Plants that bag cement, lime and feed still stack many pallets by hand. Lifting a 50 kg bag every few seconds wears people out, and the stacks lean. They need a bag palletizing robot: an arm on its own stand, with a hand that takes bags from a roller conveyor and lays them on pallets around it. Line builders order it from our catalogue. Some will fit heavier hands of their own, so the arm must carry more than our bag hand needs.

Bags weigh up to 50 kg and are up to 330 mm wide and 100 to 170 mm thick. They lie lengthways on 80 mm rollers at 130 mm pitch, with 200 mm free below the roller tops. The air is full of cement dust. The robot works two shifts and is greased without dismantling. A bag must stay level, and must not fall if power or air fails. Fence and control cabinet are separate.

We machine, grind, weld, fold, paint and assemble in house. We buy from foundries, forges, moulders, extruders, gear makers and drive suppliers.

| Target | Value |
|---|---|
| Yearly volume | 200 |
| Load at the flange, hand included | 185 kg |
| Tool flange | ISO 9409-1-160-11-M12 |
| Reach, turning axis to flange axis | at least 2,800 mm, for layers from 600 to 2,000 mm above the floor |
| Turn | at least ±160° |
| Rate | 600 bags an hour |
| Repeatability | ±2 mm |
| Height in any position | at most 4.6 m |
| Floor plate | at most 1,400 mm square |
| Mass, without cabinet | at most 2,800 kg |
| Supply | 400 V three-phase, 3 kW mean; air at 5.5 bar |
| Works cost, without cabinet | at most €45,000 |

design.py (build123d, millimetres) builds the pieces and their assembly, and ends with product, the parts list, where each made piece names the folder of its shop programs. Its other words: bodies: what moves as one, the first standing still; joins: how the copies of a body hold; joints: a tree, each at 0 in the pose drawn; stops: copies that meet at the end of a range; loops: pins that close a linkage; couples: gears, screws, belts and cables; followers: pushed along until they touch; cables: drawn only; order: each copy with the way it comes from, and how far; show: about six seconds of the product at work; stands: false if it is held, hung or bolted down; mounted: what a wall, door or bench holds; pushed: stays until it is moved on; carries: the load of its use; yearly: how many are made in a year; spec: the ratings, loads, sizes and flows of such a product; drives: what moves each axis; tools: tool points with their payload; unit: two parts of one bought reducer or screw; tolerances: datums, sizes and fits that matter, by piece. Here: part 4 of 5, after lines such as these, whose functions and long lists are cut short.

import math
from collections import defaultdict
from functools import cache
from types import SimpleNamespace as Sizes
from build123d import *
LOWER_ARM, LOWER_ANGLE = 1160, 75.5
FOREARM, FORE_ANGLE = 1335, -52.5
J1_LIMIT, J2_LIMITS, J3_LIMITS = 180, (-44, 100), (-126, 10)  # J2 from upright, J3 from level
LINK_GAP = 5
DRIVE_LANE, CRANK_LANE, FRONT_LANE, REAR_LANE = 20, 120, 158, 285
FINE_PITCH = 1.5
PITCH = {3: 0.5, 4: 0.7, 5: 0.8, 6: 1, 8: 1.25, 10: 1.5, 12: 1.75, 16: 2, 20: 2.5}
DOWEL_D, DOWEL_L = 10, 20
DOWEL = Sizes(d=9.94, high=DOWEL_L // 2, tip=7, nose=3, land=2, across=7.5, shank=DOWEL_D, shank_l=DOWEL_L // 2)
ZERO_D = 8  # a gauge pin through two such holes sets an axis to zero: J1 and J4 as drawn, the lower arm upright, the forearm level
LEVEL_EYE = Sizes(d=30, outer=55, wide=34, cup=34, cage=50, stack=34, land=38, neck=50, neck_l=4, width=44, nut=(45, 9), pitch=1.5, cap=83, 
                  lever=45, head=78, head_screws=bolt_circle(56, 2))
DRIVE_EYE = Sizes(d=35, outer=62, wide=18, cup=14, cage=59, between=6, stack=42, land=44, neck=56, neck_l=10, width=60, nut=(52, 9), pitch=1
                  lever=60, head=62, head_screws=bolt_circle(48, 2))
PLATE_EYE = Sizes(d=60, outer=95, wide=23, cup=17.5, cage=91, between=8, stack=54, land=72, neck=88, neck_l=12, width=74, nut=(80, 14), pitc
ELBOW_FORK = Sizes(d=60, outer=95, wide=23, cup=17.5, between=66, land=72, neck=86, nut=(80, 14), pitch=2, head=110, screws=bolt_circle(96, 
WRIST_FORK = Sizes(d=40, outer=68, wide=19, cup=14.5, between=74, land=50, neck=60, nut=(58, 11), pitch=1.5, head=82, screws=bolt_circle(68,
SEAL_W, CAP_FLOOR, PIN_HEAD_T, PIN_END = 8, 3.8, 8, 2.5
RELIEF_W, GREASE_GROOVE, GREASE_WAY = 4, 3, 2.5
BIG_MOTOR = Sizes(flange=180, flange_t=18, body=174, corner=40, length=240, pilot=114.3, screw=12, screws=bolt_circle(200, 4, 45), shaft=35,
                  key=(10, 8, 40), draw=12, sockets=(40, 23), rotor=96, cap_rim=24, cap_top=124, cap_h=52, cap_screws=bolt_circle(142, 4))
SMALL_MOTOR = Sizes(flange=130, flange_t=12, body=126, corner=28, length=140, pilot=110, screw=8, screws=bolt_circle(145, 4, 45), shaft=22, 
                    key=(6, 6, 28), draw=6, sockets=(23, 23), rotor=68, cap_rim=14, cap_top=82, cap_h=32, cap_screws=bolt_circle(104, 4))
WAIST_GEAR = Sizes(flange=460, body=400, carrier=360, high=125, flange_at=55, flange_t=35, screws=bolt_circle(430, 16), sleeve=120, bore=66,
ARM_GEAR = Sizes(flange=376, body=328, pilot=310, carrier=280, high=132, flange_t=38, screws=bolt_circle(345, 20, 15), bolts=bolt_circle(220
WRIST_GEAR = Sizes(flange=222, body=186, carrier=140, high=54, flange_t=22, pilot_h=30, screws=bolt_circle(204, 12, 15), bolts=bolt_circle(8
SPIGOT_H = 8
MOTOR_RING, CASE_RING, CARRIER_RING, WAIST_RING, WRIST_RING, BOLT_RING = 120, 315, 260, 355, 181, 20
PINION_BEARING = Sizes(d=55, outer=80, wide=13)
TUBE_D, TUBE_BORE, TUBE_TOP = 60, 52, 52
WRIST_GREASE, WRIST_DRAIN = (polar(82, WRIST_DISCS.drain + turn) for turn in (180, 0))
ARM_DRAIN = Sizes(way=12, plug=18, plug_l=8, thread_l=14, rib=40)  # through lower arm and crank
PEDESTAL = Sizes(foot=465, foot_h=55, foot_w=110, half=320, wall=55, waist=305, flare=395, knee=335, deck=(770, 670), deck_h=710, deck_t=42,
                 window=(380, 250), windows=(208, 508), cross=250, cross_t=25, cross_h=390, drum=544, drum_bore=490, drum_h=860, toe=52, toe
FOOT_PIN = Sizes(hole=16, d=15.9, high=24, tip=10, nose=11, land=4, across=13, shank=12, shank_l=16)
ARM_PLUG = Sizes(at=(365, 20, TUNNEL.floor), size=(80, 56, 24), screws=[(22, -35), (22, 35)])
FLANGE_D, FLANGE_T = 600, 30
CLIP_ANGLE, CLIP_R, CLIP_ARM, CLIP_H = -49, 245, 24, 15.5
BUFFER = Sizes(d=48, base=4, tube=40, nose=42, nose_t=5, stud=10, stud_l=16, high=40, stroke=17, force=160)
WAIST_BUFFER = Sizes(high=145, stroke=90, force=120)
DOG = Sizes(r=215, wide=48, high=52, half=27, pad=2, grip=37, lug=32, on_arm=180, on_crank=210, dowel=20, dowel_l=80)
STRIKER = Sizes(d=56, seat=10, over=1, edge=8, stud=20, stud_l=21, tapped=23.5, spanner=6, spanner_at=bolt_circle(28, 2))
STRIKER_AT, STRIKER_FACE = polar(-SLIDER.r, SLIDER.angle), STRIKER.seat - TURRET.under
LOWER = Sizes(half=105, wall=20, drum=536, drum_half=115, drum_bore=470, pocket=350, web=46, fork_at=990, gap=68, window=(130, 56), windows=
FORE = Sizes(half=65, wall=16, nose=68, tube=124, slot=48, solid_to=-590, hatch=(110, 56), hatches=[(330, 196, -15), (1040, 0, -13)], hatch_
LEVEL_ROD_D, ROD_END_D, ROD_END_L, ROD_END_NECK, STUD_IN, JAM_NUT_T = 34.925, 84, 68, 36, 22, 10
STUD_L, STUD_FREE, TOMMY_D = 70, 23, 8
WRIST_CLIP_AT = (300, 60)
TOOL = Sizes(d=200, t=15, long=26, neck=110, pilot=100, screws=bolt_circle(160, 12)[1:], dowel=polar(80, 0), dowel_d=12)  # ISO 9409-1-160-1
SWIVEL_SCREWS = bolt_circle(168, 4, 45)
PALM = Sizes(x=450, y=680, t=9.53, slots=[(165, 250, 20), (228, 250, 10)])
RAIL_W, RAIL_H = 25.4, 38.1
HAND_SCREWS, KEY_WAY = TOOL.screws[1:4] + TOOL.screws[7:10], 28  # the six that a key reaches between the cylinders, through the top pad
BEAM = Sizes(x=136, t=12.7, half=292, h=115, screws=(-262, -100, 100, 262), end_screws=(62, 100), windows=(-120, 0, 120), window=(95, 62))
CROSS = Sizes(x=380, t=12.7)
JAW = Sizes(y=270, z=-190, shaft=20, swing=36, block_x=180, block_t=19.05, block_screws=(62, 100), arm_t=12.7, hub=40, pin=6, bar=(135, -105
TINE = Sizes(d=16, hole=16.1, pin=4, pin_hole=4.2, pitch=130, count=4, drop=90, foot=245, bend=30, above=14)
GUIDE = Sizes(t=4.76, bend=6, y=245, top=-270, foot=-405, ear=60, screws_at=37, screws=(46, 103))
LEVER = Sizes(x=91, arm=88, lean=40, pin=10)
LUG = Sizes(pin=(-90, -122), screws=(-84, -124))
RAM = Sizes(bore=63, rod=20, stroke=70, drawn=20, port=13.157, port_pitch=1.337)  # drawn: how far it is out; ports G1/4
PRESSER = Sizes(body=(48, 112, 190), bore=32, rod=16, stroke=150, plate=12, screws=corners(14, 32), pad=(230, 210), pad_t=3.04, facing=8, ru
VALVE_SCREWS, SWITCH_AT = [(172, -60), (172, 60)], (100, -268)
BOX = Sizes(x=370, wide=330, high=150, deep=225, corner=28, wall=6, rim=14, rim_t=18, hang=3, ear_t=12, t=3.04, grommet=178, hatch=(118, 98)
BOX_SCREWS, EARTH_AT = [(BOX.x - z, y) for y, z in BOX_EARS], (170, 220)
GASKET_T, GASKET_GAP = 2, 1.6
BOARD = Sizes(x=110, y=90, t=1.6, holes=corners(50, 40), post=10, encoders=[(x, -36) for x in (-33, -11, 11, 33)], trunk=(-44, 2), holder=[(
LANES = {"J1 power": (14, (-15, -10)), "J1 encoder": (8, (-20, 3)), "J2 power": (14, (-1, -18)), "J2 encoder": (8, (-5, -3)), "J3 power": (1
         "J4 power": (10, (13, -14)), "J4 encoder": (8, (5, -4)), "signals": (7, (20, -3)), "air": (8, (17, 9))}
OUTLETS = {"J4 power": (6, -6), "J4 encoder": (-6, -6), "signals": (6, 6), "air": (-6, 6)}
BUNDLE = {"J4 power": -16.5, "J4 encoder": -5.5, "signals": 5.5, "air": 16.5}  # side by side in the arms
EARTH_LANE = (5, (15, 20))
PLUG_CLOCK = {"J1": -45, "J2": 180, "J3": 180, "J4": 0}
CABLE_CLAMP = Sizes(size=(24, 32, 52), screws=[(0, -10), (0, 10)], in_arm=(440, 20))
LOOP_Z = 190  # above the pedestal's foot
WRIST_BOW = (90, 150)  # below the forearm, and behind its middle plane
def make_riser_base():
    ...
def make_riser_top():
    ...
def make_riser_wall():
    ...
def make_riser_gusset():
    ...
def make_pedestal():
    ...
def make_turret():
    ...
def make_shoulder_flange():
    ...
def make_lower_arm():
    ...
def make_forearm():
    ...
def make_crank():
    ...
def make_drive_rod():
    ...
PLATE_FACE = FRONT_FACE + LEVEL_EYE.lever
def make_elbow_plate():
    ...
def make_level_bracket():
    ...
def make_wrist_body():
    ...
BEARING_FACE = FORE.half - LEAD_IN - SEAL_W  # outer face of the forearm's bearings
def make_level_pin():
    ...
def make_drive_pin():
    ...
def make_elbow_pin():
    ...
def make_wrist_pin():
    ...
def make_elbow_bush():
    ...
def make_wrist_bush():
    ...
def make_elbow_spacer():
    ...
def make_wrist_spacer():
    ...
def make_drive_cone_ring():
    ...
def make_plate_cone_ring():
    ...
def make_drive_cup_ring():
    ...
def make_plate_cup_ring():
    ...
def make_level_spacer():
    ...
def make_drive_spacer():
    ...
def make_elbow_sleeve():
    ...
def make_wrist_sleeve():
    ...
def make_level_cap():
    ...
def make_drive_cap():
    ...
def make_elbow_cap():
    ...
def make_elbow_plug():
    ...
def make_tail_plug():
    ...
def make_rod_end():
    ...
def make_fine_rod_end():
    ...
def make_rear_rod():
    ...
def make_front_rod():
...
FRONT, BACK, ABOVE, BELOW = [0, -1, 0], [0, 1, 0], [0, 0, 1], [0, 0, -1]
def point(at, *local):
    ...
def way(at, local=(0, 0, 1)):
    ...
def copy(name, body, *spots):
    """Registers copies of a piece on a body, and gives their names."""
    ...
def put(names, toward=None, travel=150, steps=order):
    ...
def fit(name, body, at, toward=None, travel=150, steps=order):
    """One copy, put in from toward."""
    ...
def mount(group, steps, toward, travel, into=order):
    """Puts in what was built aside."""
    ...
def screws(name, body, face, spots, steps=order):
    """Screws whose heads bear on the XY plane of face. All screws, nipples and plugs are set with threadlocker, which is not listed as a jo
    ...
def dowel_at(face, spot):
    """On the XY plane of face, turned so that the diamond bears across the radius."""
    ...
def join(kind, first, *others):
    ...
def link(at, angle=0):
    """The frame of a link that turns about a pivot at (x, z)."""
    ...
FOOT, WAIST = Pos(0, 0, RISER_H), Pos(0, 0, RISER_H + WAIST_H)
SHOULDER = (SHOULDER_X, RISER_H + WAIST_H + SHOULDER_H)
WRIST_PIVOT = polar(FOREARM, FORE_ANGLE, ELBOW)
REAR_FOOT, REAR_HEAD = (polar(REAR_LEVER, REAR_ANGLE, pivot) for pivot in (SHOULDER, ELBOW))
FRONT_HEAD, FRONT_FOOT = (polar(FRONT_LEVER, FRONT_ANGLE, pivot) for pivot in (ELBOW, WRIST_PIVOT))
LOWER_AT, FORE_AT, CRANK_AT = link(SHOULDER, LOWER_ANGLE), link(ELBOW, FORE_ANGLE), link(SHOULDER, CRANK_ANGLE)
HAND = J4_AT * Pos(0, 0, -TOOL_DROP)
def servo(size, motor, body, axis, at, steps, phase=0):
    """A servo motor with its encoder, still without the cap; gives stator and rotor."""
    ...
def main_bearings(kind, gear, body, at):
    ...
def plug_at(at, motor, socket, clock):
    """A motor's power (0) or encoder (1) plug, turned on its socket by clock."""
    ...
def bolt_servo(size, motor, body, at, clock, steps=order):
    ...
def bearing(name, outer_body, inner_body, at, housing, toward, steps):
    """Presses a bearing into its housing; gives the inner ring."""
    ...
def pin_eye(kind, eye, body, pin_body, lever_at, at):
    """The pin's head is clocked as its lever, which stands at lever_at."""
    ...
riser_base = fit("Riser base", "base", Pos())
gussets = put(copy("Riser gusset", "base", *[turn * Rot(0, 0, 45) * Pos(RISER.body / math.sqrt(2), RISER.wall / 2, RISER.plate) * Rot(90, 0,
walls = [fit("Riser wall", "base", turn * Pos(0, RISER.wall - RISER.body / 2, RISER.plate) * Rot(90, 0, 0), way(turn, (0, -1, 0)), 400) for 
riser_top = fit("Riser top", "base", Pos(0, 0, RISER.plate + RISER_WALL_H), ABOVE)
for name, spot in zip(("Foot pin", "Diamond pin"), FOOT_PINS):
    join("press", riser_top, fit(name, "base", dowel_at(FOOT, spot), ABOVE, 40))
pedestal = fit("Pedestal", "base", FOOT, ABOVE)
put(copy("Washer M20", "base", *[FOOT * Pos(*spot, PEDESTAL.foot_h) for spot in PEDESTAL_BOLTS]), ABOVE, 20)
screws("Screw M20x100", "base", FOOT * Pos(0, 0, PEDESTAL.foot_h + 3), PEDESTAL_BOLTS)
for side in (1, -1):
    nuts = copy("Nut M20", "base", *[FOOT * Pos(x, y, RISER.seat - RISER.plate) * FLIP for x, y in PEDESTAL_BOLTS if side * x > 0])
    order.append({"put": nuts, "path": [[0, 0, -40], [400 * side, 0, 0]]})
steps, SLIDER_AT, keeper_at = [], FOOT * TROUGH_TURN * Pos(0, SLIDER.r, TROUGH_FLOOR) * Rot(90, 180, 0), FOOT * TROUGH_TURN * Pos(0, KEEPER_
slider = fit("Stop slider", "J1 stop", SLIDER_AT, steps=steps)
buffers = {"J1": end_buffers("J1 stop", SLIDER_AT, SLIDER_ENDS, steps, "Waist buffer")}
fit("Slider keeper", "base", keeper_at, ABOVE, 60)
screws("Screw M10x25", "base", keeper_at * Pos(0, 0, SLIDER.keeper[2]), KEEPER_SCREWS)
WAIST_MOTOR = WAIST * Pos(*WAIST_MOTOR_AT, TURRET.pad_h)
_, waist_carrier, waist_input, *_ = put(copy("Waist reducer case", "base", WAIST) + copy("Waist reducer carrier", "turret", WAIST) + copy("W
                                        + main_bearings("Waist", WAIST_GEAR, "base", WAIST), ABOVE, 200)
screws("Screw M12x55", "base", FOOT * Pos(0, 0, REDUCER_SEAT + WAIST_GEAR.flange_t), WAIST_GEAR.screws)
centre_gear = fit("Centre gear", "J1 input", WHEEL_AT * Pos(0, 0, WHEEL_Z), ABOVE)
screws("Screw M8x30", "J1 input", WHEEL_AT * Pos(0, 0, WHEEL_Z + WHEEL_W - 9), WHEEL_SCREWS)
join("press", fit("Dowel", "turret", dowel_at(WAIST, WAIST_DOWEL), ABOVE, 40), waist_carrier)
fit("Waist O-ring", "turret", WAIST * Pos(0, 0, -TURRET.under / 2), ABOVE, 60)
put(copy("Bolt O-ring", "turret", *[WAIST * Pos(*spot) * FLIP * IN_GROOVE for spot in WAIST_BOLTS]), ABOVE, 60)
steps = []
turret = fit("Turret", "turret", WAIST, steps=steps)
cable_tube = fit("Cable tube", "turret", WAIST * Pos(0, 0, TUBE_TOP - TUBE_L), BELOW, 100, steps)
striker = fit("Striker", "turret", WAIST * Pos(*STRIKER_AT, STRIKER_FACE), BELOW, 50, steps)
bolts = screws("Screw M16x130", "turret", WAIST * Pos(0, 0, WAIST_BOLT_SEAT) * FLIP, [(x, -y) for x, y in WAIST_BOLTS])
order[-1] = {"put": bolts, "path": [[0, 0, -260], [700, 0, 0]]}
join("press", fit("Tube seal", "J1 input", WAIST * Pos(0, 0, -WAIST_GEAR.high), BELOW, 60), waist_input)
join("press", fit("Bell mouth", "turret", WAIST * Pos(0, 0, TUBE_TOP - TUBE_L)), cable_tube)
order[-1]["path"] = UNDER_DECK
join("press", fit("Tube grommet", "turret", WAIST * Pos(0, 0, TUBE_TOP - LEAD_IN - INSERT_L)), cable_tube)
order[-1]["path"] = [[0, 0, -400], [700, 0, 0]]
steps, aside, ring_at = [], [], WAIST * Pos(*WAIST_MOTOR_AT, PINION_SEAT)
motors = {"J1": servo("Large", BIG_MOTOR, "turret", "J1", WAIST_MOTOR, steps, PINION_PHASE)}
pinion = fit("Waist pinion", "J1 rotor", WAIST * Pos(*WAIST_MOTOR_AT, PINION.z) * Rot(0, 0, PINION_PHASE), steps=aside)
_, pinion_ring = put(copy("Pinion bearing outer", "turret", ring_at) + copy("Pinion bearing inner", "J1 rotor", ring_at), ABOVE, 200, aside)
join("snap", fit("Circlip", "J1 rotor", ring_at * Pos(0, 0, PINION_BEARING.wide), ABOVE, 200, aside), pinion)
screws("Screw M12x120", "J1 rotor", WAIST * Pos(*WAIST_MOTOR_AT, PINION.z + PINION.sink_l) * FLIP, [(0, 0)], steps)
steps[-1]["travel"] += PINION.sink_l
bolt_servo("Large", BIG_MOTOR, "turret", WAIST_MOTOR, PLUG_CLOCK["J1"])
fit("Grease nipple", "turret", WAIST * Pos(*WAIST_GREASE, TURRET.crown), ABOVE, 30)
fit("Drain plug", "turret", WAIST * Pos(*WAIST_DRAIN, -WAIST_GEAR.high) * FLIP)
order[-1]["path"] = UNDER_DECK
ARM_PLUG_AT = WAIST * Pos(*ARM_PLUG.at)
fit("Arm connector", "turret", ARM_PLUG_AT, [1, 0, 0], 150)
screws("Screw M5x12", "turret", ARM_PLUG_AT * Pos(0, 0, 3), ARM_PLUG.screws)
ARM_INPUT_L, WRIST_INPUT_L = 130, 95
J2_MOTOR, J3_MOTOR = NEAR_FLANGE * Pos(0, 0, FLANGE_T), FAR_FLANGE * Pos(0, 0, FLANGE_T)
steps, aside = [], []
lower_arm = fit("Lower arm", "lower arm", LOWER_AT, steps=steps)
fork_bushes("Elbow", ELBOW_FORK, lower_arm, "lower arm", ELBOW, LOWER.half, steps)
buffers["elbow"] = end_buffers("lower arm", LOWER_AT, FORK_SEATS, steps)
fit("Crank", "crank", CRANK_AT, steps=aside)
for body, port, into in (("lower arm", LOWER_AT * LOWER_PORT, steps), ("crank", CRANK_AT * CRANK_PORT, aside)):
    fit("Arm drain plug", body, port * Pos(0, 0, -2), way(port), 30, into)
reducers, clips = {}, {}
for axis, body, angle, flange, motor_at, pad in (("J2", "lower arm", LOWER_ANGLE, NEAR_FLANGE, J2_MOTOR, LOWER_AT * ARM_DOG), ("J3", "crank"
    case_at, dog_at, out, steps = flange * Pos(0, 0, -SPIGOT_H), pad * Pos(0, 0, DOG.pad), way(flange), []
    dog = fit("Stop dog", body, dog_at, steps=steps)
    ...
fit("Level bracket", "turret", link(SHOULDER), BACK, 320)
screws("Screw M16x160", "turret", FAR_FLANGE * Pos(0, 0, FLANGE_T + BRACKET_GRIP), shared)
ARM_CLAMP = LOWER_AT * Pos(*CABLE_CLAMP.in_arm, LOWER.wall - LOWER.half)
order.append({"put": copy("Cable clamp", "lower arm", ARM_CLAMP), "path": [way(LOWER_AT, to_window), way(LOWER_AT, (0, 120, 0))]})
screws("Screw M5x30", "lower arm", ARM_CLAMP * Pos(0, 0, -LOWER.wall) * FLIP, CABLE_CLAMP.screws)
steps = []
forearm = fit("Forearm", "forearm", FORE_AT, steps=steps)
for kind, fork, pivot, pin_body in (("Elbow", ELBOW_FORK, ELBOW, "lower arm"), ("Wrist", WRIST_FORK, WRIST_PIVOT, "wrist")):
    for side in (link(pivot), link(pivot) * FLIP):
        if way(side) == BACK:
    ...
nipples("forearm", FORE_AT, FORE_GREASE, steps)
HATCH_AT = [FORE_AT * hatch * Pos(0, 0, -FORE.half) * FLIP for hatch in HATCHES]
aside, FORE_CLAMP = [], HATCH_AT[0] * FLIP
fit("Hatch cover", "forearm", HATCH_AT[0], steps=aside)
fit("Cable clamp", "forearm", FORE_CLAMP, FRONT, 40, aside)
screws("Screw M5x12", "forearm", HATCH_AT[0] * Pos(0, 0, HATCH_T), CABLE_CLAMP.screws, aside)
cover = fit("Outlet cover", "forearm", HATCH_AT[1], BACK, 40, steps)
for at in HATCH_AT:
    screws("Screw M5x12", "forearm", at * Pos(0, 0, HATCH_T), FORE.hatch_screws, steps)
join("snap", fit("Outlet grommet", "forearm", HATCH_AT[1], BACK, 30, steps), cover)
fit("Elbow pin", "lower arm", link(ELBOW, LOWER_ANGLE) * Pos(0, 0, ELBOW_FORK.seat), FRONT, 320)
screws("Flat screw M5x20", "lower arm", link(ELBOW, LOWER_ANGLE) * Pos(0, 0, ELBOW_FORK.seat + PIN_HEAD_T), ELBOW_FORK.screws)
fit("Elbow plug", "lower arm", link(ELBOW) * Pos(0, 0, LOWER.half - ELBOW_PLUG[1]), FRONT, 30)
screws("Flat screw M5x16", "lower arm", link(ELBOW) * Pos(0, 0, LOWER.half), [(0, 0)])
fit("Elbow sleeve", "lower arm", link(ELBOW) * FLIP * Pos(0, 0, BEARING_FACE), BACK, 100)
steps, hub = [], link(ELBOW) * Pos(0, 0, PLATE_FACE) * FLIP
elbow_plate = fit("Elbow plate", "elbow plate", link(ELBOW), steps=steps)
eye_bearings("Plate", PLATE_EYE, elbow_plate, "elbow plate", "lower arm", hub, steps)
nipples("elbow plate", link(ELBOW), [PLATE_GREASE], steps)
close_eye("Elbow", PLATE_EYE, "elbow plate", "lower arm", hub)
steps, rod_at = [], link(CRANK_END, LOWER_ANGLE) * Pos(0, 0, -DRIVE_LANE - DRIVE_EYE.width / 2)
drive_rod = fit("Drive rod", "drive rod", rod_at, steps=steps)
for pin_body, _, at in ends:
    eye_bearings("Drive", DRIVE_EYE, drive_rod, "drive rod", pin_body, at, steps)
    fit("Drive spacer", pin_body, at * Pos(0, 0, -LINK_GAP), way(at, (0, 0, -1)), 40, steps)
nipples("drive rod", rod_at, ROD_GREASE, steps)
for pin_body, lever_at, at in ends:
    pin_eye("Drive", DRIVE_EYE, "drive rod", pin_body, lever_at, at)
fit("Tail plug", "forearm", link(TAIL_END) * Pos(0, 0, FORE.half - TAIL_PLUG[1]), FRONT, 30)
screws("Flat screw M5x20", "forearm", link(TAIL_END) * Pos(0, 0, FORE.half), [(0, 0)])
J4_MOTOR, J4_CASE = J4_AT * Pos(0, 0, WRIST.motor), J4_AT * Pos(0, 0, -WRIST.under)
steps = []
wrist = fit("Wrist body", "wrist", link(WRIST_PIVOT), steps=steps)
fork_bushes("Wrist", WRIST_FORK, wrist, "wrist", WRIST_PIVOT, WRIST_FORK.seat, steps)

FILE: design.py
clips["J4"] = link(WRIST_PIVOT) * Pos(*WRIST_CLIP_AT, PLATE_FACE - 4)
fit("Wrist cable clip", "wrist", clips["J4"], FRONT, 40)
screws("Screw M5x12", "wrist", clips["J4"] * Pos(0, 0, 2), [(0, 0)])
fit("Wrist pin", "wrist", link(WRIST_PIVOT) * Pos(0, 0, WRIST_FORK.seat), FRONT, 300)
screws("Flat screw M5x20", "wrist", link(WRIST_PIVOT) * Pos(0, 0, WRIST_FORK.seat + PIN_HEAD_T), WRIST_FORK.screws)
fit("Wrist sleeve", "wrist", link(WRIST_PIVOT) * FLIP * Pos(0, 0, BEARING_FACE), BACK, 100)
fit("Wrist locknut", "wrist", link(WRIST_PIVOT) * FLIP * Pos(0, 0, WRIST_FORK.nut_at), BACK, 40)
steps = []
_, carrier, *_ = put(copy("Wrist reducer case", "wrist", J4_CASE) + copy("Wrist reducer carrier", "hand", J4_CASE) + main_bearings("Wrist", WRIST_GEAR, "wrist", J4_CASE), steps=steps)
fit("Wrist O-ring", "wrist", J4_CASE * Pos(0, 0, 10), ABOVE, 40, steps)
mount("J4 reducer", steps, BELOW, 100)
fit("Grease nipple", "wrist", J4_MOTOR * Pos(*WRIST_GREASE, -4), ABOVE, 30)
screws("Screw M8x40", "wrist", J4_CASE * Pos(0, 0, -WRIST_GEAR.flange_t) * FLIP, WRIST_GEAR.screws)
steps = []
motors["J4"] = servo("Small", SMALL_MOTOR, "wrist", "J4", J4_MOTOR, steps)
reducers["J4"] = [fit("Wrist reducer input", "J4 rotor", J4_MOTOR, BELOW, 80, steps), carrier]
screws("Screw M6x60", "J4 rotor", J4_MOTOR * Pos(0, 0, -WRIST_INPUT_L) * FLIP, [(0, 0)], steps)
mount("J4 motor", steps, ABOVE, 300)
bolt_servo("Small", SMALL_MOTOR, "wrist", J4_MOTOR, PLUG_CLOCK["J4"])
join("press", fit("Dowel", "hand", dowel_at(J4_CASE * Pos(0, 0, -WRIST_GEAR.high), WRIST_GEAR.dowel) * FLIP, BELOW, 40), carrier)
_, swivel_rotor = put(copy("Swivel stator", "wrist", J4_CASE) + copy("Swivel rotor", "hand", J4_CASE), BELOW, 60)
screws("Screw M5x30", "wrist", J4_CASE * Pos(0, 0, SWIVEL.seat) * FLIP, SWIVEL_SCREWS)
join("press", fit("Dowel", "hand", dowel_at(J4_CASE * Pos(0, 0, SWIVEL.face), WRIST_GEAR.dowel) * FLIP, BELOW, 40), swivel_rotor)
tool_flange = fit("Tool flange", "hand", HAND, BELOW)
# Eleven screws of class 12.9 at 73 N m, 38 kN each at the least, hold 2500 N m by friction; J4's peak is 1350.
screws("Screw M10x100", "hand", HAND * Pos(0, 0, TOOL_BOLT_SEAT) * FLIP, [(x, -y) for x, y in WRIST_GEAR.bolts])
fit("Drain plug", "wrist", J4_CASE * Pos(*WRIST_DRAIN, WRIST_CASE_END) * FLIP, BELOW, 40)

# ---------------------------------------------------------------- Levelling rods
for name, lane, start, length, angle, levers in (("Rear rod", REAR_LANE, REAR_FOOT, LOWER_ARM, LOWER_ANGLE, (("turret", Pos()), ("elbow plate", FLIP))),
                                                 ("Front rod", FRONT_LANE, FRONT_HEAD, FOREARM, FORE_ANGLE, (("elbow plate", FLIP), ("wrist", FLIP)))):
    body, steps, eyes = name.lower(), [], []
    middle = link(start, angle) * Pos(length / 2, 0, -lane - LEVEL_EYE.width / 2)
    fit(name, body, middle, steps=steps)
    for turn, thread, (pin_body, side) in zip((0, 180), ("", "fine "), levers):
        stud, nut, eye = (f"{thread}{part}".capitalize() for part in ("rod stud", "jam nut", "rod end"))
        end = middle * Rot(0, 0, turn) * Pos(-length / 2, 0) * side
        neck, out, at = end * Pos(ROD_END_L, 0) * Rot(0, 90, 0), way(end, (-1, 0, 0)), end * Pos(0, 0, -LEVEL_EYE.width / 2)
        fit(stud, body, neck * Pos(0, 0, STUD_L - STUD_IN), out, 60, steps)
        for z in (STUD_FREE - JAM_NUT_T, 0):
            fit(nut, body, neck * Pos(0, 0, z), out, 60, steps)
        rod_end = fit(eye, body, end, out, 60, steps)
        bearing("Level bearing", body, pin_body, at * Pos(0, 0, LEVEL_EYE.neck_l), rod_end, way(at), steps)
        fit("Level spacer", pin_body, at * Pos(0, 0, -LINK_GAP), way(at, (0, 0, -1)), 30, steps)
        eyes.append((pin_body, at))
    mount(body, steps, way(middle, (0, 1, 0)), 200)
    for pin_body, at in eyes:
        pin_eye("Level", LEVEL_EYE, body, pin_body, link(start), at)

# ---------------------------------------------------------------- Connector box
DECK = FOOT * Pos(0, 0, PEDESTAL.deck_h - PEDESTAL.deck_t)
BOX_AT = DECK * Plane((BOX.x, 0, -BOX.hang), x_dir=(0, 0, -1), z_dir=(-1, 0, 0)).location
PANEL = BOX_AT * Pos(0, 0, -GASKET_GAP - BOX.t)
SHELF = BOX_AT * Plane((BOX.high + GASKET_GAP + BOX.t, *BOARD_AT), x_dir=(0, 1, 0), z_dir=(-1, 0, 0)).location
HARNESS_GRIP = DECK * Pos(BOX.x - BOX.grommet, 0, -BOX.hang - BOX.high)
steps, panel_steps, cover_steps = [], [], []
box = fit("Connector box", "base", BOX_AT, steps=steps)
join("press", fit("Panel grommet", "base", HARNESS_GRIP, BELOW, 40, steps), box)
mount("connector box", steps, [1, 0, 0], 400)
hanger = DECK * Pos(0, 0, -BOX.ear_t) * FLIP
put(copy("Lock washer", "base", *[hanger * Pos(*spot) for spot in BOX_SCREWS]), BELOW, 20)  # their teeth bite through the coat and earth the box
screws("Screw M6x25", "base", hanger * Pos(0, 0, 0.7), BOX_SCREWS)
fit("Connector panel", "base", PANEL, steps=panel_steps)
for name, socket in (("Power socket", POWER_SOCKET), ("Signal socket", SIGNAL_SOCKET)):
    fit(name, "base", PANEL * Pos(*socket.at), [1, 0, 0], 40, panel_steps)
    screws("Screw M4x8", "base", PANEL * Pos(0, 0, BOX.t), socket_screws(socket), panel_steps)
fit("Air inlet", "base", PANEL * Pos(*AIR_INLET), [1, 0, 0], 40, panel_steps)
fit("Inlet nut", "base", PANEL * Pos(*AIR_INLET, BOX.t), [-1, 0, 0], 40, panel_steps)
cover = fit("Battery cover", "base", SHELF, steps=cover_steps)
join("press", cover, *put(copy("Standoff", "base", *[SHELF * Pos(*spot) for spot in BOARD.holes]), BELOW, 20, cover_steps))
fit("Battery board", "base", SHELF * Pos(0, 0, BOARD.post), ABOVE, 40, cover_steps)
screws("Screw M3x6", "base", SHELF * Pos(0, 0, BOARD.post + BOARD.t), BOARD.holes, cover_steps)
for kind, at, steps, spots in (("Panel", PANEL, panel_steps, PANEL_SCREWS), ("Cover", SHELF, cover_steps, COVER_SCREWS)):
    fit(f"{kind} gasket", "base", at * Pos(0, 0, BOX.t), way(at), 60, steps)
    mount(f"box {kind.lower()}", steps, way(at, (0, 0, -1)), 60)
    screws("Screw M5x12", "base", at * FLIP, [(x, -y) for x, y in spots])
EARTH = DECK * Pos(*EARTH_AT) * FLIP
fit("Lock washer", "base", EARTH, BELOW, 20)
fit("Earth lug", "base", EARTH * Pos(0, 0, 0.7), BELOW, 20)
screws("Screw M6x12", "base", EARTH * Pos(0, 0, 1.7), [(0, 0)])

# ---------------------------------------------------------------- Gripper
HALVES = {"rear": HAND, "front": HAND * Rot(0, 0, 180)}
UNDER, ACROSS = Pos(0, 0, -PALM.t), Plane.YZ.location  # ACROSS: X outward, Y up, Z along the jaw shaft
steps = []
palm = fit("Gripper plate", "hand", HAND, steps=steps)
put(copy("Side rail", "hand", *[half * UNDER * Pos(RAIL_X, 0) * Rot(0, 0, 90) for half in HALVES.values()])
    + copy("End rail", "hand", *[half * UNDER * Pos(0, RAIL_Y) for half in HALVES.values()])
    + copy("Gripper beam", "hand", *[half * UNDER * ACROSS * Pos(0, 0, BEAM.x + BEAM.t / 2) * FLIP for half in HALVES.values()]), BELOW, 60, steps)
put(copy("Cylinder lug", "hand", *[half * ACROSS * Pos(0, 0, LEVER.x - JAW.arm_t / 2) for half in HALVES.values()]), BELOW, 150, steps)
screws("Screw M6x20", "hand", HAND, RAIL_SCREWS + BEAM_SCREWS + LUG_SCREWS, steps)
fit("Centring disc", "hand", HAND, ABOVE, 30, steps)
presser = put(copy("Presser body", "hand", HAND * UNDER) + copy("Presser slide", "top pad", HAND * UNDER), BELOW, 150, steps)
screws("Flat screw M6x30", "hand", HAND * Pos(0, 0, SPIGOT_H - 1), PRESSER.screws, steps)
VALVES = HAND * UNDER * Pos(VALVE_SCREWS[0][0], 0)
fit("Valve block", "hand", VALVES, BELOW, 150, steps)
screws("Screw M5x25", "hand", HAND * UNDER * Pos(0, 0, 14 - VALVE_H) * FLIP, VALVE_SCREWS, steps)
fit("Pressure switch", "hand", HAND * Pos(*SWITCH_AT), ABOVE, 40, steps)
join("press", fit("Tool dowel", "hand", HAND * Pos(*TOOL.dowel, -PALM.t), ABOVE, 30, steps), palm)
for side, half in HALVES.items():
    jaw, axle, cross = f"{side} jaw", half * ACROSS * Pos(JAW.y, JAW.z), half * UNDER * Pos(0, BEAM.half) * Rot(-90, 0, 0)
    fit("Cross plate", "hand", cross, BELOW, 150, steps)
    screws("Screw M6x25", "hand", cross * Pos(0, 0, CROSS.t), [(x, y) for x in (-BEAM.x, BEAM.x) for y in BEAM.end_screws], steps)
    for end in (axle, axle * Rot(0, 180, 0)):
        hanger = fit("Jaw block", "hand", end * Pos(0, 0, -JAW.block_x - JAW.block_t / 2), BELOW, 150, steps)
        join("press", fit("Jaw bush", "hand", end * Pos(0, 0, JAW.block_t / 2 - JAW.block_x), way(end), 25, steps), hanger)
    screws("Screw M8x55", "hand", cross * Pos(0, 0, -2 * BLOCK_HALF) * Rot(0, 180, 0), [(x, y) for x in (-JAW.block_x, JAW.block_x) for y in JAW.block_screws], steps)
    hubs = copy("Jaw arm", jaw, *[axle * Pos(0, 0, x - JAW.arm_t / 2) for x in (-ARM_X, ARM_X)]) + copy("Jaw lever", jaw, axle * Pos(0, 0, LEVER.x - JAW.arm_t / 2) * Rot(0, 0, LEVER.lean))
    put(hubs, BELOW, 150, steps)
    shaft = fit("Jaw shaft", jaw, axle * Rot(0, 0, LEVER.lean), way(axle), 420, steps)
    pins = [axle * Pos(0, 0, x) * CROSS_PIN.location * Pos(0, 0, -JAW.hub / 2) for x in (-ARM_X, ARM_X, LEVER.x)]
    join("press", shaft, *put(copy("Cross pin", jaw, *pins), way(pins[0], (0, 0, -1)), 50, steps))
    bar = half * Pos(0, JAW.y + JAW.bar[0], JAW.z + BAR_TOP)
    jaw_bar = fit("Jaw bar", jaw, bar, BELOW, 50, steps)
    screws("Screw M6x40", jaw, bar * Pos(0, 0, -RAIL_W) * FLIP, BAR_SCREWS, steps)
    put(copy("Tine", jaw, *[bar * Pos(x, 0) for x in TINE_X]), BELOW, 60, steps)
    join("press", jaw_bar, *put(copy("Spring pin", jaw, *[bar * Pos(x, 18, -RAIL_W / 2) * Rot(90, 0, 0) for x in TINE_X]), way(half, (0, 1, 0)), 50, steps))
RAM_AT, rams = {side: half * ACROSS * Pos(*LUG.pin, LEVER.x) * Rot(0, 0, RAM_ANGLE) for side, half in HALVES.items()}, {}
for side, half in HALVES.items():
    at, barrel, rod, aside = RAM_AT[side], f"{side} barrel", f"{side} piston", []
    rams[side] = copy("Jaw cylinder barrel", barrel, at) + copy("Jaw cylinder rod", rod, at)
    put(rams[side] + copy("Cylinder switch", barrel, *[at * Pos(x, RAM_SQUARE / 2, z) for x, z in RAM_SWITCHES]), steps=aside)
    put(copy("Check valve", barrel, *[at * Pos(x, RAM_SQUARE / 2) * Rot(-90, 0, 0) for x in RAM_PORTS]), way(at, (0, 1, 0)), 30, aside)
    mount(f"{side} cylinder", aside, BELOW, 150, steps)
    for x, body, travel in ((0, barrel, 32), (RAM_L, rod, 40)):
        pin = at * Pos(x, 0, -CLEVIS_W / 2) * FLIP
        fit("Clevis pin", body, pin, way(pin), travel, steps)
        if x:
            steps[-1] = {"put": steps[-1]["put"], "path": [way(pin, (0, 0, travel)), [0, 0, -120], way(pin, (0, 0, 400))]}
        fit("E-clip", body, pin * Pos(0, 0, -CLEVIS_W - 1.2) * Rot(0, 0, -90), BELOW, 20, steps)
for half in HALVES.values():
    fit("Side guide", "hand", half * Pos(0, GUIDE.y) * Rot(90, 0, 0), way(half, (0, -1, 0)), 100, steps)
    for turn in (90, -90):
        screws("Screw M8x16", "hand", half * UNDER * Pos(0, GUIDE.y - GUIDE.screws_at) * Rot(-90, 0, 0) * Rot(0, turn, 0) * Pos(0, 0, GUIDE_HALF), [(0, depth) for depth in GUIDE.screws], steps)
PAD_AT = HAND * UNDER * Pos(0, 0, -PRESSER.body[2] - 2 - PRESSER.plate - PRESSER.pad_t)
top_pad = fit("Top pad", "top pad", PAD_AT, BELOW, 50, steps)
screws("Screw M6x12", "top pad", PAD_AT * FLIP, PRESSER.screws, steps)
join("glue", fit("Pad facing", "top pad", PAD_AT * Pos(0, 0, -PRESSER.facing), BELOW, 50, steps), top_pad)
mount("gripper", steps, BELOW, 100)
put(copy("Wedge washer", "hand", *[HAND * UNDER * FLIP * Pos(*spot) for spot in HAND_SCREWS]), BELOW, 250)
screws("Screw M12x25", "hand", HAND * UNDER * FLIP * Pos(0, 0, 2), HAND_SCREWS)
order[-1]["travel"] = 250


# ================================================================ Cables and hoses
cables = []


def on(body, at, *spots, bend=4):
    """Corners of a cable's way, given in the frame at. bend: the radius there in diameters, as far as the runs allow."""
    return [(body, (at * Pos(*spot)).position, bend) for spot in spots]


def lay(d, finish, route):
    """A cable along straight runs, bent at each corner."""
    owners, spots, bends = zip(*route)
    legs, runs = [(b - a).normalized() for a, b in zip(spots, spots[1:])], [(b - a).length for a, b in zip(spots, spots[1:])]
    needs = [0, *[bend * d * math.tan(math.radians(a.get_angle(b)) / 2) for a, b, bend in zip(legs, legs[1:], bends[1:])], 0]
    through = [(owners[0], spots[0], legs[0])]
    for k, (body, corner, _) in enumerate(route[1:-1], 1):
        reach = needs[k] * min(1, *[(runs[n] - 1) / (needs[n] + needs[n + 1] + 0.01) for n in (k - 1, k)])
        through += [(body, corner - legs[k - 1] * reach, legs[k - 1]), (body, corner + legs[k] * reach, legs[k])] if reach > 1 else [(body, corner, legs[k])]
    through.append((owners[-1], spots[-1], legs[-1]))
    cables.append({"d": d, "finish": finish, "through": [[body, list(spot), list(heading)] for body, spot, heading in through]})


def plug(axis, body, at, motor, socket, lead):
    """The last run, into a motor's power (0) or encoder (1) plug."""
    x, y, z = plug_outlet(motor.sockets[socket])
    return on(body, plug_at(at, motor, socket, PLUG_CLOCK[axis]), (x, y + lead, z), (x, y, z))


def out_of_box(start, lane):
    (x, y), level = lane, max(start[-1][1].Z - HARNESS_GRIP.position.Z, 70)
    return start + on("base", HARNESS_GRIP, (-x, y, level))


def up_the_waist(start, lane):
    """Round a hanging loop and up the cable tube. Between its grommets the harness has 1.15 m for the twist of J1: 157 degrees a metre, of the 180 that torsion cable bears."""
    x, y = lane
    return out_of_box(start, lane) + on("base", FOOT, (BOX.x - BOX.grommet - x, y, LOOP_Z + x), (x, y, LOOP_Z + x), bend=15) + on("turret", WAIST, (x, y, 0))


def from_panel(spot, back, lane):
    return up_the_waist(on("base", PANEL, (*spot, back), (*spot, back + 45)), lane)


def from_board(number, lane):
    return up_the_waist(on("base", SHELF, *[(*BOARD.encoders[number], BOARD.post + z) for z in (BOARD.t, 65)]), lane)


def power_pole(number):
    return (POWER_SOCKET.at[0], POWER_SOCKET.at[1] + 36 - 24 * number)


def motor_cables(number):
    """Socket, diameter, finish, lane and the way through the base, for the two cables of an axis."""
    for socket, (kind, finish) in enumerate((("power", POWER), ("encoder", SIGNAL))):
        d, lane = LANES[f"J{number} {kind}"]
        yield socket, d, finish, lane, from_board(number - 1, lane) if socket else from_panel(power_pole(number - 1), 14, lane)


def to_arm_connector(name, start, level):
    """The base's part of a line to the wrist."""
    long, _, high = ARM_PLUG.size
    y = BUNDLE[name]
    return start + on("turret", WAIST, (*LANES[name][1], level), (110, ARM_PLUG.at[1] + y, level)) + on("turret", ARM_PLUG_AT, (-long, y, high / 2), (-long / 2, y, high / 2))


def to_wrist(name):
    """The arm's part: from its connector through the shoulder axis, two clamps and the forearm's outlet, in a bow to the wrist's axis.
    A wave above the first clamp holds the 135 that the elbow draws as it folds."""
    (long, _, high), y, (along, across) = ARM_PLUG.size, BUNDLE[name], OUTLETS[name]
    clamped, behind = [(x, 0, CABLE_CLAMP.size[2] / 2 - y) for x in (-35, 35)], -ARM_PLUG.at[1] - y
    return (on("turret", ARM_PLUG_AT, (long / 2, y, high / 2), (long / 2 + 45, y, high / 2)) + on("turret", link(SHOULDER), (0, 0, behind))
            + on("lower arm", LOWER_AT, (200, 0, behind)) + on("lower arm", ARM_CLAMP, *clamped)
            + on("lower arm", LOWER_AT, (590, -150, -y - 35), (720, 75, -y - 15), (850, -140, -y), (930, -50, -y), (LOWER.fork_at + 20, -50, -y), bend=5)
            + on("forearm", FORE_AT, (88, -30, -y), (68, 65, -y), (55, 140, -y), (140, 220, -y)) + on("forearm", FORE_CLAMP, *[(x, 0, clamped[0][2] + rise) for x, rise in ((-65, 22), (-24, 0), (24, 0), (65, 22))]) + on("forearm", FORE_AT, (900, 45, -y / 2 + 20))
            + on("forearm", HATCH_AT[1], (along, across, -70 - y / 2), (along, across, WRIST_BOW[1] - FORE.half - along))
            + on("forearm", FORE_AT, (FOREARM - 140, -WRIST_BOW[0] - across, along - WRIST_BOW[1]), bend=10)
            + on("wrist", link(WRIST_PIVOT), (0, -15 - across, along - WRIST_BOW[1]), bend=8))


POWER, SIGNAL, AIR = "black rubber", "dark grey plastic", "blue plastic"
for socket, d, finish, lane, start in motor_cables(1):
    lay(d, finish, start + on("turret", WAIST, (*lane, 90)) + plug("J1", "turret", WAIST_MOTOR, BIG_MOTOR, socket, 50 + 30 * socket))

for number, motor_at, y_in, y_out, under_cheek in ((2, J2_MOTOR, -24, -24, -90), (3, J3_MOTOR, 34, 58, 120)):
    for socket, d, finish, lane, start in motor_cables(number):
        rise, edge = 16 * socket, FLANGE_D / 2 + 28
        rim = on("turret", clips[f"J{number}"] * Pos(-CLIP_R, CLIP_ARM - 4.5 + 12 * socket), (edge, 0, -110), (edge, 0, CLIP_H), (CLIP_R - 52, 0, CLIP_H))
        lay(d, finish, start + on("turret", WAIST, (*lane, 125 + rise), (110, y_in, 125 + rise), (370, y_out, 85 + rise), (560, under_cheek, 62 + rise))
            + rim + plug(f"J{number}", "turret", motor_at, BIG_MOTOR, socket, 30 + 40 * socket))

for socket, d, finish, lane, start in motor_cables(4):
    name = "J4 encoder" if socket else "J4 power"
    y = CLIP_ARM - 4.5 + 10 * socket
    lay(d, finish, to_arm_connector(name, start, 105 + 10 * socket))
    lay(d, finish, to_wrist(name) + on("wrist", clips["J4"], (-225, y, -25), (-160, y, CLIP_H), (10, y, CLIP_H)) + plug("J4", "wrist", J4_MOTOR, SMALL_MOTOR, socket, 65))

# Air and signals cross J4 in the swivel.
VALVE_X, UNDER_VALVES = VALVE_SCREWS[0][0], -PALM.t - VALVE_H - 8
for name, finish, spot, back, level, port in (("signals", SIGNAL, (SIGNAL_SOCKET.at[0], SIGNAL_SOCKET.at[1] - 25), 14, 98, -12), ("air", AIR, AIR_INLET, 16, 105, 12)):
    (d, lane), slot = LANES[name], PALM.slots[0][0]
    lay(d, finish, to_arm_connector(name, from_panel(spot, back, lane), level))
    lay(d, finish, to_wrist(name) + on("wrist", J4_CASE, (port, WRIST_BOW[1] + port, SWIVEL.inlet), (port, math.sqrt(SWIVEL.d**2 / 4 - port**2), SWIVEL.inlet)))
    lay(d, finish, on("hand", J4_CASE, (port + 30, math.sqrt(TOOL.neck**2 / 4 - (port + 30) ** 2), SWIVEL.outlet), (port + 40, slot, SWIVEL.outlet))
        + on("hand", HAND, (port + 40, slot, -52 + port / 2), (VALVE_X + port, slot - 15, -52 + port / 2), (VALVE_X + port, 105, -PALM.t - 9), (VALVE_X + port, 70, -PALM.t - 9)))

# Each port of a jaw cylinder has a check valve, which only pressure in the other port's hose opens.
for sign, (side, at) in zip((1, -1), RAM_AT.items()):
    barrel, top_face = f"{side} barrel", RAM_SQUARE / 2
    for x, port in zip(RAM_PORTS, (-6, 6)):
        y, turn = sign * (24 + port), -140 - port
        across = on("hand", HAND, (VALVE_X + 10 + port, turn, -80), (0, turn, -70)) if sign < 0 else []
        lay(6, AIR, on("hand", HAND, (VALVE_X, y, UNDER_VALVES), (VALVE_X, y, -80)) + across + (on("hand", HAND, (-60, -95, -55)) if sign < 0 and port < 0 else [])
            + on(barrel, at, (x, top_face + 12, 65 if sign > 0 else -40), (x, top_face + 12, sign * CHECK_D / 2)))
        lay(4, AIR, on(barrel, at, (RAM_PORTS[0] + CHECK_D / 2, top_face + 18 + port, 0), (RAM_PORTS[1] - CHECK_D / 2, top_face + 18 + port, 0)))
    for k, (x, z) in enumerate(RAM_SWITCHES):
        y = sign * (42 + 6 * k)
        lay(3, SIGNAL, on(barrel, at, (x + 14, top_face + 3, z), (RAM_BODY[1] + 12, top_face + 3, z), (RAM_BODY[1] + 12, top_face + 24, z))
            + on("hand", HAND, (125, sign * (150 + 4 * k), -66), (VALVE_X, sign * (150 + 4 * k), -70), (VALVE_X, y, -60), (VALVE_X, y, 14 - PALM.t - VALVE_H)))
for y in (-5, 5):
    lay(6, AIR, on("hand", HAND, (VALVE_X, y, UNDER_VALVES), (VALVE_X, y, -69), (PRESSER.body[0] / 2, y, -66)))

# The pressure switch has a hose at its stem and a lead at its head.
x, slot = SWITCH_AT[0], -PALM.slots[1][0]
for finish, port, start in ((AIR, 6, [(*SWITCH_AT, -16), (*SWITCH_AT, -61)]), (SIGNAL, -6, [(x, SWITCH_AT[1] + 14, 20), (x, slot, 20), (x, slot, -49)])):
    y, z = -136 - port, start[-1][2]
    lay(4, finish, on("hand", HAND, *start, (x, y, z), (VALVE_X + port, y, z), (VALVE_X + port, -95, -PALM.t - 9), (VALVE_X + port, -70, -PALM.t - 9)))

lay(9, SIGNAL, on("base", PANEL, (SIGNAL_SOCKET.at[0], SIGNAL_SOCKET.at[1] - 8, 14)) + on("base", SHELF, (*BOARD.trunk, BOX.high - SIGNAL_SOCKET.at[0]), (*BOARD.trunk, BOARD.post + BOARD.t)))
lay(EARTH_LANE[0], "green plastic", out_of_box(on("base", PANEL, (*power_pole(3.5), 14), (*power_pole(3.5), 60)), EARTH_LANE[1])
    + on("base", HARNESS_GRIP, (-EARTH_LANE[1][0], EARTH_LANE[1][1], -35)) + on("base", EARTH, (0, 45, BOX.hang + BOX.high + 35), (0, 45, 3), (0, 21, 3)))

def placed(name, piece):
    return [at * piece for at in places[name]]


if __name__ == "__main__":
    assembly = Compound(children=[
        *placed("Riser base", make_riser_base()),  # Riser base
        *placed("Riser gusset", make_riser_gusset()),  # Riser gusset
        *placed("Riser wall", make_riser_wall()),  # Riser wall
        *placed("Riser top", make_riser_top()),  # Riser top
        *placed("Foot pin", make_locating_pin(FOOT_PIN)),  # Foot pin
        *placed("Diamond pin", make_locating_pin(FOOT_PIN, diamond=True)),  # Diamond pin
        *placed("Pedestal", make_pedestal()),  # Pedestal
        *placed("Washer M20", make_ring(37, 21, 3)),  # Washer M20
        *placed("Screw M20x100", make_screw(20, 100)),  # Screw M20x100
        *placed("Nut M20", make_nut(20, 30, 18)),  # Nut M20
        *placed("Stop slider", make_stop_slider()),  # Stop slider
        *placed("Waist buffer", make_buffer(WAIST_BUFFER.high)),  # Waist buffer
        *placed("Slider keeper", make_slider_keeper()),  # Slider keeper
        *placed("Waist reducer case", make_waist_case()),  # Waist reducer case
        *placed("Waist reducer carrier", make_waist_carrier()),  # Waist reducer carrier
        *placed("Waist reducer input", make_waist_input()),  # Waist reducer input
        *placed("Waist reducer bearing", make_main_bearing(WAIST_GEAR)),  # Waist reducer bearing
        *placed("Screw M12x55", make_screw(12, 55)),  # Screw M12x55
        *placed("Tube seal", make_lip_seal(TUBE_D, SLEEVE_SEAL)),  # Tube seal
        *placed("Centre gear", make_centre_gear()),  # Centre gear
        *placed("Screw M8x30", make_screw(8, 30)),  # Screw M8x30
        *placed("Dowel", make_locating_pin(DOWEL, diamond=True)),  # Dowel
        *placed("Waist O-ring", make_o_ring(WAIST_RING)),  # Waist O-ring
        *placed("Bolt O-ring", make_o_ring(BOLT_RING)),  # Bolt O-ring
        *placed("Turret", make_turret()),  # Turret
        *placed("Cable tube", make_cable_tube()),  # Cable tube
        *placed("Striker", make_striker()),  # Striker
        *placed("Bell mouth", make_bell_mouth()),  # Bell mouth
        *placed("Screw M16x130", make_screw(16, 130)),  # Screw M16x130
        *placed("Tube grommet", make_tube_grommet()),  # Tube grommet
        *placed("Large motor stator", make_motor_stator(BIG_MOTOR)),  # Large motor stator
        *placed("Large motor rotor", make_motor_rotor(BIG_MOTOR)),  # Large motor rotor
        *placed("Large motor bearing", make_motor_bearing(BIG_MOTOR)),  # Large motor bearing
        *placed("Large motor brake", make_motor_brake(BIG_MOTOR)),  # Large motor brake
        *placed("Large motor encoder", make_encoder(BIG_MOTOR)),  # Large motor encoder
        *placed("Motor O-ring", make_o_ring(MOTOR_RING)),  # Motor O-ring
        *placed("Waist pinion", make_waist_pinion()),  # Waist pinion
        *placed("Pinion bearing outer", make_outer_ring(PINION_BEARING)),  # Pinion bearing outer
        *placed("Pinion bearing inner", make_inner_ring(PINION_BEARING)),  # Pinion bearing inner
        *placed("Circlip", make_circlip()),  # Circlip
        *placed("Screw M12x120", make_screw(12, 120)),  # Screw M12x120
        *placed("Screw M12x35", make_screw(12, 35)),  # Screw M12x35
        *placed("Large encoder cap", make_large_encoder_cap()),  # Large encoder cap
        *placed("Screw M4x10", make_screw(4, 10)),  # Screw M4x10
        *placed("Power plug M40", make_motor_plug(BIG_MOTOR.sockets[0])),  # Power plug M40
        *placed("Power plug M23", make_motor_plug(SMALL_MOTOR.sockets[0])),  # Power plug M23
        *placed("Encoder plug", make_motor_plug(BIG_MOTOR.sockets[1])),  # Encoder plug
        *placed("Grease nipple", make_grease_nipple()),  # Grease nipple
        *placed("Drain plug", make_set_screw(10, 10)),  # Drain plug
        *placed("Arm drain plug", make_set_screw(ARM_DRAIN.plug, ARM_DRAIN.plug_l)),  # Arm drain plug
        *placed("Arm connector", make_arm_connector()),  # Arm connector
        *placed("Buffer", make_buffer(BUFFER.high)),  # Buffer
        *placed("Lower arm", make_lower_arm()),  # Lower arm
        *placed("Crank", make_crank()),  # Crank
        *placed("Elbow bush", make_elbow_bush()),  # Elbow bush
        *placed("Stop dog", make_stop_dog()),  # Stop dog
        *placed("Dog dowel", make_dowel(DOG.dowel, DOG.dowel_l)),  # Dog dowel
        *placed("Cable clamp", make_cable_clamp()),  # Cable clamp
        *placed("Arm reducer case", make_arm_case()),  # Arm reducer case
        *placed("Arm reducer carrier", make_arm_carrier()),  # Arm reducer carrier
        *placed("Arm reducer bearing", make_main_bearing(ARM_GEAR)),  # Arm reducer bearing
        *placed("Carrier O-ring", make_o_ring(CARRIER_RING)),  # Carrier O-ring
        *placed("Case O-ring", make_o_ring(CASE_RING)),  # Case O-ring
        *placed("Screw M16x140", make_screw(16, 140)),  # Screw M16x140
        *placed("Shoulder flange", make_shoulder_flange()),  # Shoulder flange
        *placed("Screw M16x65", make_screw(16, 65)),  # Screw M16x65
        *placed("Screw M16x45", make_screw(16, 45)),  # Screw M16x45
        *placed("Arm reducer input", make_input_gear(BIG_MOTOR, ARM_STEM, ARM_INPUT_L)),  # Arm reducer input
        *placed("Screw M12x80", make_screw(12, 80)),  # Screw M12x80
        *placed("Cable clip", make_cable_clip(23)),  # Cable clip
        *placed("Screw M5x12", make_screw(5, 12)),  # Screw M5x12
        *placed("Level bracket", make_level_bracket()),  # Level bracket
        *placed("Screw M16x160", make_screw(16, 160)),  # Screw M16x160
        *placed("Forearm", make_forearm()),  # Forearm
        *placed("Elbow bearing outer", make_cup(ELBOW_FORK)),  # Elbow bearing outer
        *placed("Elbow bearing inner", make_cone(ELBOW_FORK)),  # Elbow bearing inner
        *placed("Elbow seal", make_lip_seal(ELBOW_FORK.land, ELBOW_FORK.outer)),  # Elbow seal
        *placed("Elbow bearing shim", make_shim(ELBOW_FORK)),  # Elbow bearing shim
        *placed("Elbow spacer", make_elbow_spacer()),  # Elbow spacer
        *placed("Wrist bearing shim", make_shim(WRIST_FORK)),  # Wrist bearing shim
        *placed("Wrist spacer", make_wrist_spacer()),  # Wrist spacer
        *placed("Wrist bearing outer", make_cup(WRIST_FORK)),  # Wrist bearing outer
        *placed("Wrist bearing inner", make_cone(WRIST_FORK)),  # Wrist bearing inner
        *placed("Wrist seal", make_lip_seal(WRIST_FORK.land, WRIST_FORK.outer)),  # Wrist seal
        *placed("Hatch cover", make_hatch_cover()),  # Hatch cover
        *placed("Outlet cover", make_outlet_cover()),  # Outlet cover
        *placed("Outlet grommet", make_outlet_grommet()),  # Outlet grommet
        *placed("Elbow pin", make_elbow_pin()),  # Elbow pin
        *placed("Flat screw M5x20", make_flat_screw(5, 20)),  # Flat screw M5x20
        *placed("Elbow plug", make_elbow_plug()),  # Elbow plug
        *placed("Flat screw M5x16", make_flat_screw(5, 16)),  # Flat screw M5x16
        *placed("Elbow sleeve", make_elbow_sleeve()),  # Elbow sleeve
        *placed("Elbow plate", make_elbow_plate()),  # Elbow plate
        *placed("Plate seal", make_lip_seal(PLATE_EYE.land, PLATE_EYE.neck)),  # Plate seal
        *placed("Plate cup ring", make_plate_cup_ring()),  # Plate cup ring
        *placed("Plate cone ring", make_plate_cone_ring()),  # Plate cone ring
        *placed("Elbow locknut", make_locknut(ELBOW_FORK)),  # Elbow locknut
        *placed("Elbow cap", make_elbow_cap()),  # Elbow cap
        *placed("Drive rod", make_drive_rod()),  # Drive rod
        *placed("Drive seal", make_lip_seal(DRIVE_EYE.land, DRIVE_EYE.neck)),  # Drive seal
        *placed("Drive bearing outer", make_cup(DRIVE_EYE)),  # Drive bearing outer
        *placed("Drive bearing inner", make_cone(DRIVE_EYE)),  # Drive bearing inner
        *placed("Drive bearing shim", make_shim(DRIVE_EYE)),  # Drive bearing shim
        *placed("Drive spacer", make_drive_spacer()),  # Drive spacer
        *placed("Drive cup ring", make_drive_cup_ring()),  # Drive cup ring
        *placed("Drive cone ring", make_drive_cone_ring()),  # Drive cone ring
        *placed("Drive pin", make_drive_pin()),  # Drive pin
        *placed("Drive locknut", make_locknut(DRIVE_EYE)),  # Drive locknut
        *placed("Drive cap", make_drive_cap()),  # Drive cap
        *placed("Tail plug", make_tail_plug()),  # Tail plug
        *placed("Wrist body", make_wrist_body()),  # Wrist body
        *placed("Wrist bush", make_wrist_bush()),  # Wrist bush
        *placed("Wrist cable clip", make_cable_clip(19)),  # Wrist cable clip
        *placed("Wrist pin", make_wrist_pin()),  # Wrist pin
        *placed("Wrist sleeve", make_wrist_sleeve()),  # Wrist sleeve
        *placed("Wrist locknut", make_locknut(WRIST_FORK)),  # Wrist locknut
        *placed("Wrist reducer case", make_wrist_case()),  # Wrist reducer case
        *placed("Wrist reducer carrier", make_wrist_carrier()),  # Wrist reducer carrier
        *placed("Wrist reducer bearing", make_main_bearing(WRIST_GEAR)),  # Wrist reducer bearing
        *placed("Wrist O-ring", make_o_ring(WRIST_RING)),  # Wrist O-ring
        *placed("Screw M8x40", make_screw(8, 40)),  # Screw M8x40
        *placed("Small motor stator", make_motor_stator(SMALL_MOTOR)),  # Small motor stator
        *placed("Small motor rotor", make_motor_rotor(SMALL_MOTOR)),  # Small motor rotor
        *placed("Small motor bearing", make_motor_bearing(SMALL_MOTOR)),  # Small motor bearing
        *placed("Small motor brake", make_motor_brake(SMALL_MOTOR)),  # Small motor brake
        *placed("Small motor encoder", make_encoder(SMALL_MOTOR)),  # Small motor encoder
        *placed("Wrist reducer input", make_input_gear(SMALL_MOTOR, WRIST_STEM, WRIST_INPUT_L)),  # Wrist reducer input
        *placed("Screw M6x60", make_screw(6, 60)),  # Screw M6x60
        *placed("Small encoder cap", make_small_encoder_cap()),  # Small encoder cap
        *placed("Swivel stator", make_swivel_stator()),  # Swivel stator
        *placed("Swivel rotor", make_swivel_rotor()),  # Swivel rotor
        *placed("Screw M5x30", make_screw(5, 30)),  # Screw M5x30
        *placed("Tool flange", make_tool_flange()),  # Tool flange
        *placed("Screw M10x100", make_screw(10, 100)),  # Screw M10x100
        *placed("Rear rod", make_rear_rod()),  # Rear rod
        *placed("Rod stud", make_ring(20, 0, -STUD_L)),  # Rod stud
        *placed("Jam nut", make_nut(20, 30, JAM_NUT_T)),  # Jam nut
        *placed("Rod end", make_rod_end()),  # Rod end
        *placed("Level bearing outer", make_outer_ring(LEVEL_EYE)),  # Level bearing outer
        *placed("Level bearing inner", make_inner_ring(LEVEL_EYE)),  # Level bearing inner
        *placed("Level spacer", make_level_spacer()),  # Level spacer
        *placed("Fine rod stud", make_ring(20, 0, -STUD_L)),  # Fine rod stud
        *placed("Fine jam nut", make_nut(20, 30, JAM_NUT_T)),  # Fine jam nut
        *placed("Fine rod end", make_fine_rod_end()),  # Fine rod end
        *placed("Level pin", make_level_pin()),  # Level pin
        *placed("Level locknut", make_locknut(LEVEL_EYE)),  # Level locknut
        *placed("Level cap", make_level_cap()),  # Level cap
        *placed("Front rod", make_front_rod()),  # Front rod
        *placed("Connector box", make_connector_box()),  # Connector box
        *placed("Panel gasket", make_panel_gasket()),  # Panel gasket
        *placed("Battery cover", make_battery_cover()),  # Battery cover
        *placed("Cover gasket", make_cover_gasket()),  # Cover gasket
        *placed("Connector panel", make_connector_panel()),  # Connector panel
        *placed("Standoff", make_ring(4.2, 3, BOARD.post)),  # Standoff
        *placed("Power socket", make_socket(POWER_SOCKET)),  # Power socket
        *placed("Screw M4x8", make_screw(4, 8)),  # Screw M4x8
        *placed("Signal socket", make_socket(SIGNAL_SOCKET)),  # Signal socket
        *placed("Air inlet", make_air_inlet()),  # Air inlet
        *placed("Inlet nut", make_nut(16, 24, 8)),  # Inlet nut
        *placed("Battery board", make_battery_board()),  # Battery board
        *placed("Screw M3x6", make_screw(3, 6)),  # Screw M3x6
        *placed("Panel grommet", make_panel_grommet()),  # Panel grommet
        *placed("Lock washer", make_ring(11, 6.4, 0.7)),  # Lock washer
        *placed("Screw M6x12", make_screw(6, 12)),  # Screw M6x12
        *placed("Earth lug", make_earth_lug()),  # Earth lug
        *placed("Gripper plate", make_gripper_plate()),  # Gripper plate
        *placed("Side rail", make_side_rail()),  # Side rail
        *placed("End rail", make_end_rail()),  # End rail
        *placed("Gripper beam", make_gripper_beam()),  # Gripper beam
        *placed("Cylinder lug", make_cylinder_lug()),  # Cylinder lug
        *placed("Screw M6x20", make_screw(6, 20)),  # Screw M6x20
        *placed("Centring disc", make_centring_disc()),  # Centring disc
        *placed("Presser body", make_presser_body()),  # Presser body
        *placed("Presser slide", make_presser_slide()),  # Presser slide
        *placed("Flat screw M6x30", make_flat_screw(6, 30)),  # Flat screw M6x30
        *placed("Valve block", make_valve_block()),  # Valve block
        *placed("Screw M5x25", make_screw(5, 25)),  # Screw M5x25
        *placed("Pressure switch", make_pressure_switch()),  # Pressure switch
        *placed("Tool dowel", make_dowel(TOOL.dowel_d, DOWEL_L)),  # Tool dowel
        *placed("Cross plate", make_cross_plate()),  # Cross plate
        *placed("Screw M6x25", make_screw(6, 25)),  # Screw M6x25
        *placed("Jaw block", make_jaw_block()),  # Jaw block
        *placed("Jaw bush", make_jaw_bush()),  # Jaw bush
        *placed("Screw M8x55", make_screw(8, 55)),  # Screw M8x55
        *placed("Jaw arm", make_jaw_arm()),  # Jaw arm
        *placed("Jaw lever", make_jaw_lever()),  # Jaw lever
        *placed("Jaw shaft", make_jaw_shaft()),  # Jaw shaft
        *placed("Cross pin", make_dowel(JAW.pin, JAW.hub)),  # Cross pin
        *placed("Jaw bar", make_jaw_bar()),  # Jaw bar
        *placed("Screw M6x40", make_screw(6, 40)),  # Screw M6x40
        *placed("Tine", make_tine()),  # Tine
        *placed("Spring pin", make_ring(TINE.pin, 2.4, 36)),  # Spring pin
        *placed("Wedge washer", make_ring(25.4, 13, 2)),  # Wedge washer
        *placed("Screw M12x25", make_screw(12, 25)),  # Screw M12x25
        *placed("Screw M10x25", make_screw(10, 25)),  # Screw M10x25
        *placed("Jaw cylinder barrel", make_ram_barrel()),  # Jaw cylinder barrel
        *placed("Jaw cylinder rod", make_ram_rod()),  # Jaw cylinder rod
        *placed("Cylinder switch", make_cylinder_switch()),  # Cylinder switch
        *placed("Check valve", make_check_valve()),  # Check valve
        *placed("Clevis pin", make_clevis_pin()),  # Clevis pin
        *placed("E-clip", make_e_clip()),  # E-clip
        *placed("Side guide", make_side_guide()),  # Side guide
        *placed("Screw M8x16", make_screw(8, 16)),  # Screw M8x16
        *placed("Top pad", make_top_pad()),  # Top pad
        *placed("Pad facing", make_pad_facing()),  # Pad facing
    ])


# ================================================================ Product
YELLOW, DARK, CREAM, ORANGE, BLACKENED, ANODISED = "#f8cf3a paint", "#505154 paint", "#d9d2b8 paint", "#ff7a1e plastic", "blackened steel", "aluminium"
STEEL, C45, ALLOY, IRON, DUCTILE, CAST_AL, BAR_AL, SHEET_AL = ("mild steel S235", "steel C45", "alloy steel 42CrMo4", "cast iron", "ductile iron", "aluminium A356",
                                                                "aluminium 6061-T6", "aluminium 5052-H32")


def made(material, finish, *names, **more):
    return {name: {"folder": name.lower().replace(" ", "_"), "material": material, "finish": finish, **more} for name in names}


def threads(spots, d, z0, z1, male=False, pitch=None):
    return [{"male": male, "d": d, "pitch": pitch or PITCH[d], "from": [*spot, z0], "to": [*spot, z1]} for spot in spots]


def bought(what, grams, finish="steel", material="steel", tapped=()):
    return {"bought": what, "grams": grams, "finish": finish, "material": material, **({"threads": tapped} if tapped else {})}


def motor_pieces(size, motor, what, grams):
    end = motor.body / 2 + SOCKET_L
    sockets = [{"male": True, "d": d, "pitch": PLUG_PITCH[d], "from": [end, 0, z], "to": [end - PLUG_NUT - 2, 0, z]} for d, z in zip(motor.sockets, motor_sockets(motor))]
    parts = {"stator": ("#5c5d60 paint", threads(motor.cap_screws, 4, motor.length, motor.length - 12) + sockets), "rotor": ("steel", threads([(0, 0)], motor.draw, -motor.shaft_l, 28 - motor.shaft_l)),
             "bearing": ("steel", ()), "brake": (BLACKENED, ()), "encoder": ("black plastic", ())}
    return {f"{size} motor {part}": bought(what, mass, finish, tapped=tapped) for (part, (finish, tapped)), mass in zip(parts.items(), grams)}


def hinge(name, on, moves, at, axis, limits=None, **more):
    return {"name": name, "type": "hinge", "on": on, "moves": moves, "at": point(at), "axis": axis, **({"range": limits} if limits else {}), **more}


WAIST_UNIT = "hollow cycloidal reducer, RV-320C size, 35.6:1, 3136 N m, with main bearings and seals"
ARM_UNIT = "cycloidal reducer, RV-500N size, 192.75:1, 4900 N m, with main bearings, seals and input gear"
WRIST_UNIT = "cycloidal reducer, RV-80E size, 81:1, 784 N m, with main bearings, seals and input gear"
SWIVEL_UNIT = f"robot rotary feed-through with load-bearing shaft, gauge hole of {ZERO_D} in its fixed flange, one air passage of 6 at 10 bar and slip ring of 6 ways, 24 V 2 A"
RAM_UNIT = f"air cylinder {RAM.bore} x {RAM.stroke}, 10 bar, with clevises and two 24 V position switches"
PRESSER_UNIT = f"guided air cylinder {PRESSER.bore} x {PRESSER.stroke}, 10 bar"
WAIST_RATIO, ARM_RATIO, WRIST_RATIO = 35.6, 192.75, 81
RANGES = {"J2": [limit - 90 + LOWER_ANGLE for limit in J2_LIMITS], "J3": [limit - FORE_ANGLE for limit in J3_LIMITS]}
JAW_OPEN, JAW_SHUT = -RAM.drawn, RAM.stroke - RAM.drawn

pieces = {
    **made(STEEL, CREAM, "Riser base", "Riser gusset", "Riser wall", "Riser top"),
    **made(IRON, DARK, "Pedestal"),
    **made(DUCTILE, YELLOW, "Turret", threads=threads([STRIKER_AT], STRIKER.stud, STRIKER_FACE, STRIKER_FACE + STRIKER.tapped, pitch=FINE_PITCH)),
    **made(IRON, YELLOW, "Shoulder flange"),
    **made(DUCTILE, YELLOW, "Crank", "Drive rod", "Elbow plate"),
    **made(CAST_AL, YELLOW, "Lower arm", "Forearm", "Wrist body", "Level bracket"),  # T6 from the foundry, for which the routings have no step
    **made(CAST_AL, DARK, "Connector box"),
    **made(C45, YELLOW, "Rear rod", "Front rod"),
    **made(BAR_AL, YELLOW, "Elbow plug", "Tail plug"),
    **made(SHEET_AL, YELLOW, "Hatch cover", "Outlet cover"),
    **made(ALLOY, BLACKENED, "Elbow pin", "Wrist pin", "Drive pin", "Level pin", "Jaw shaft", "Elbow bush", "Wrist bush"),

    **made(ALLOY, BLACKENED, "Striker", threads=threads([(0, 0)], STRIKER.stud, STRIKER.stud_l, RELIEF_W, male=True, pitch=FINE_PITCH)),
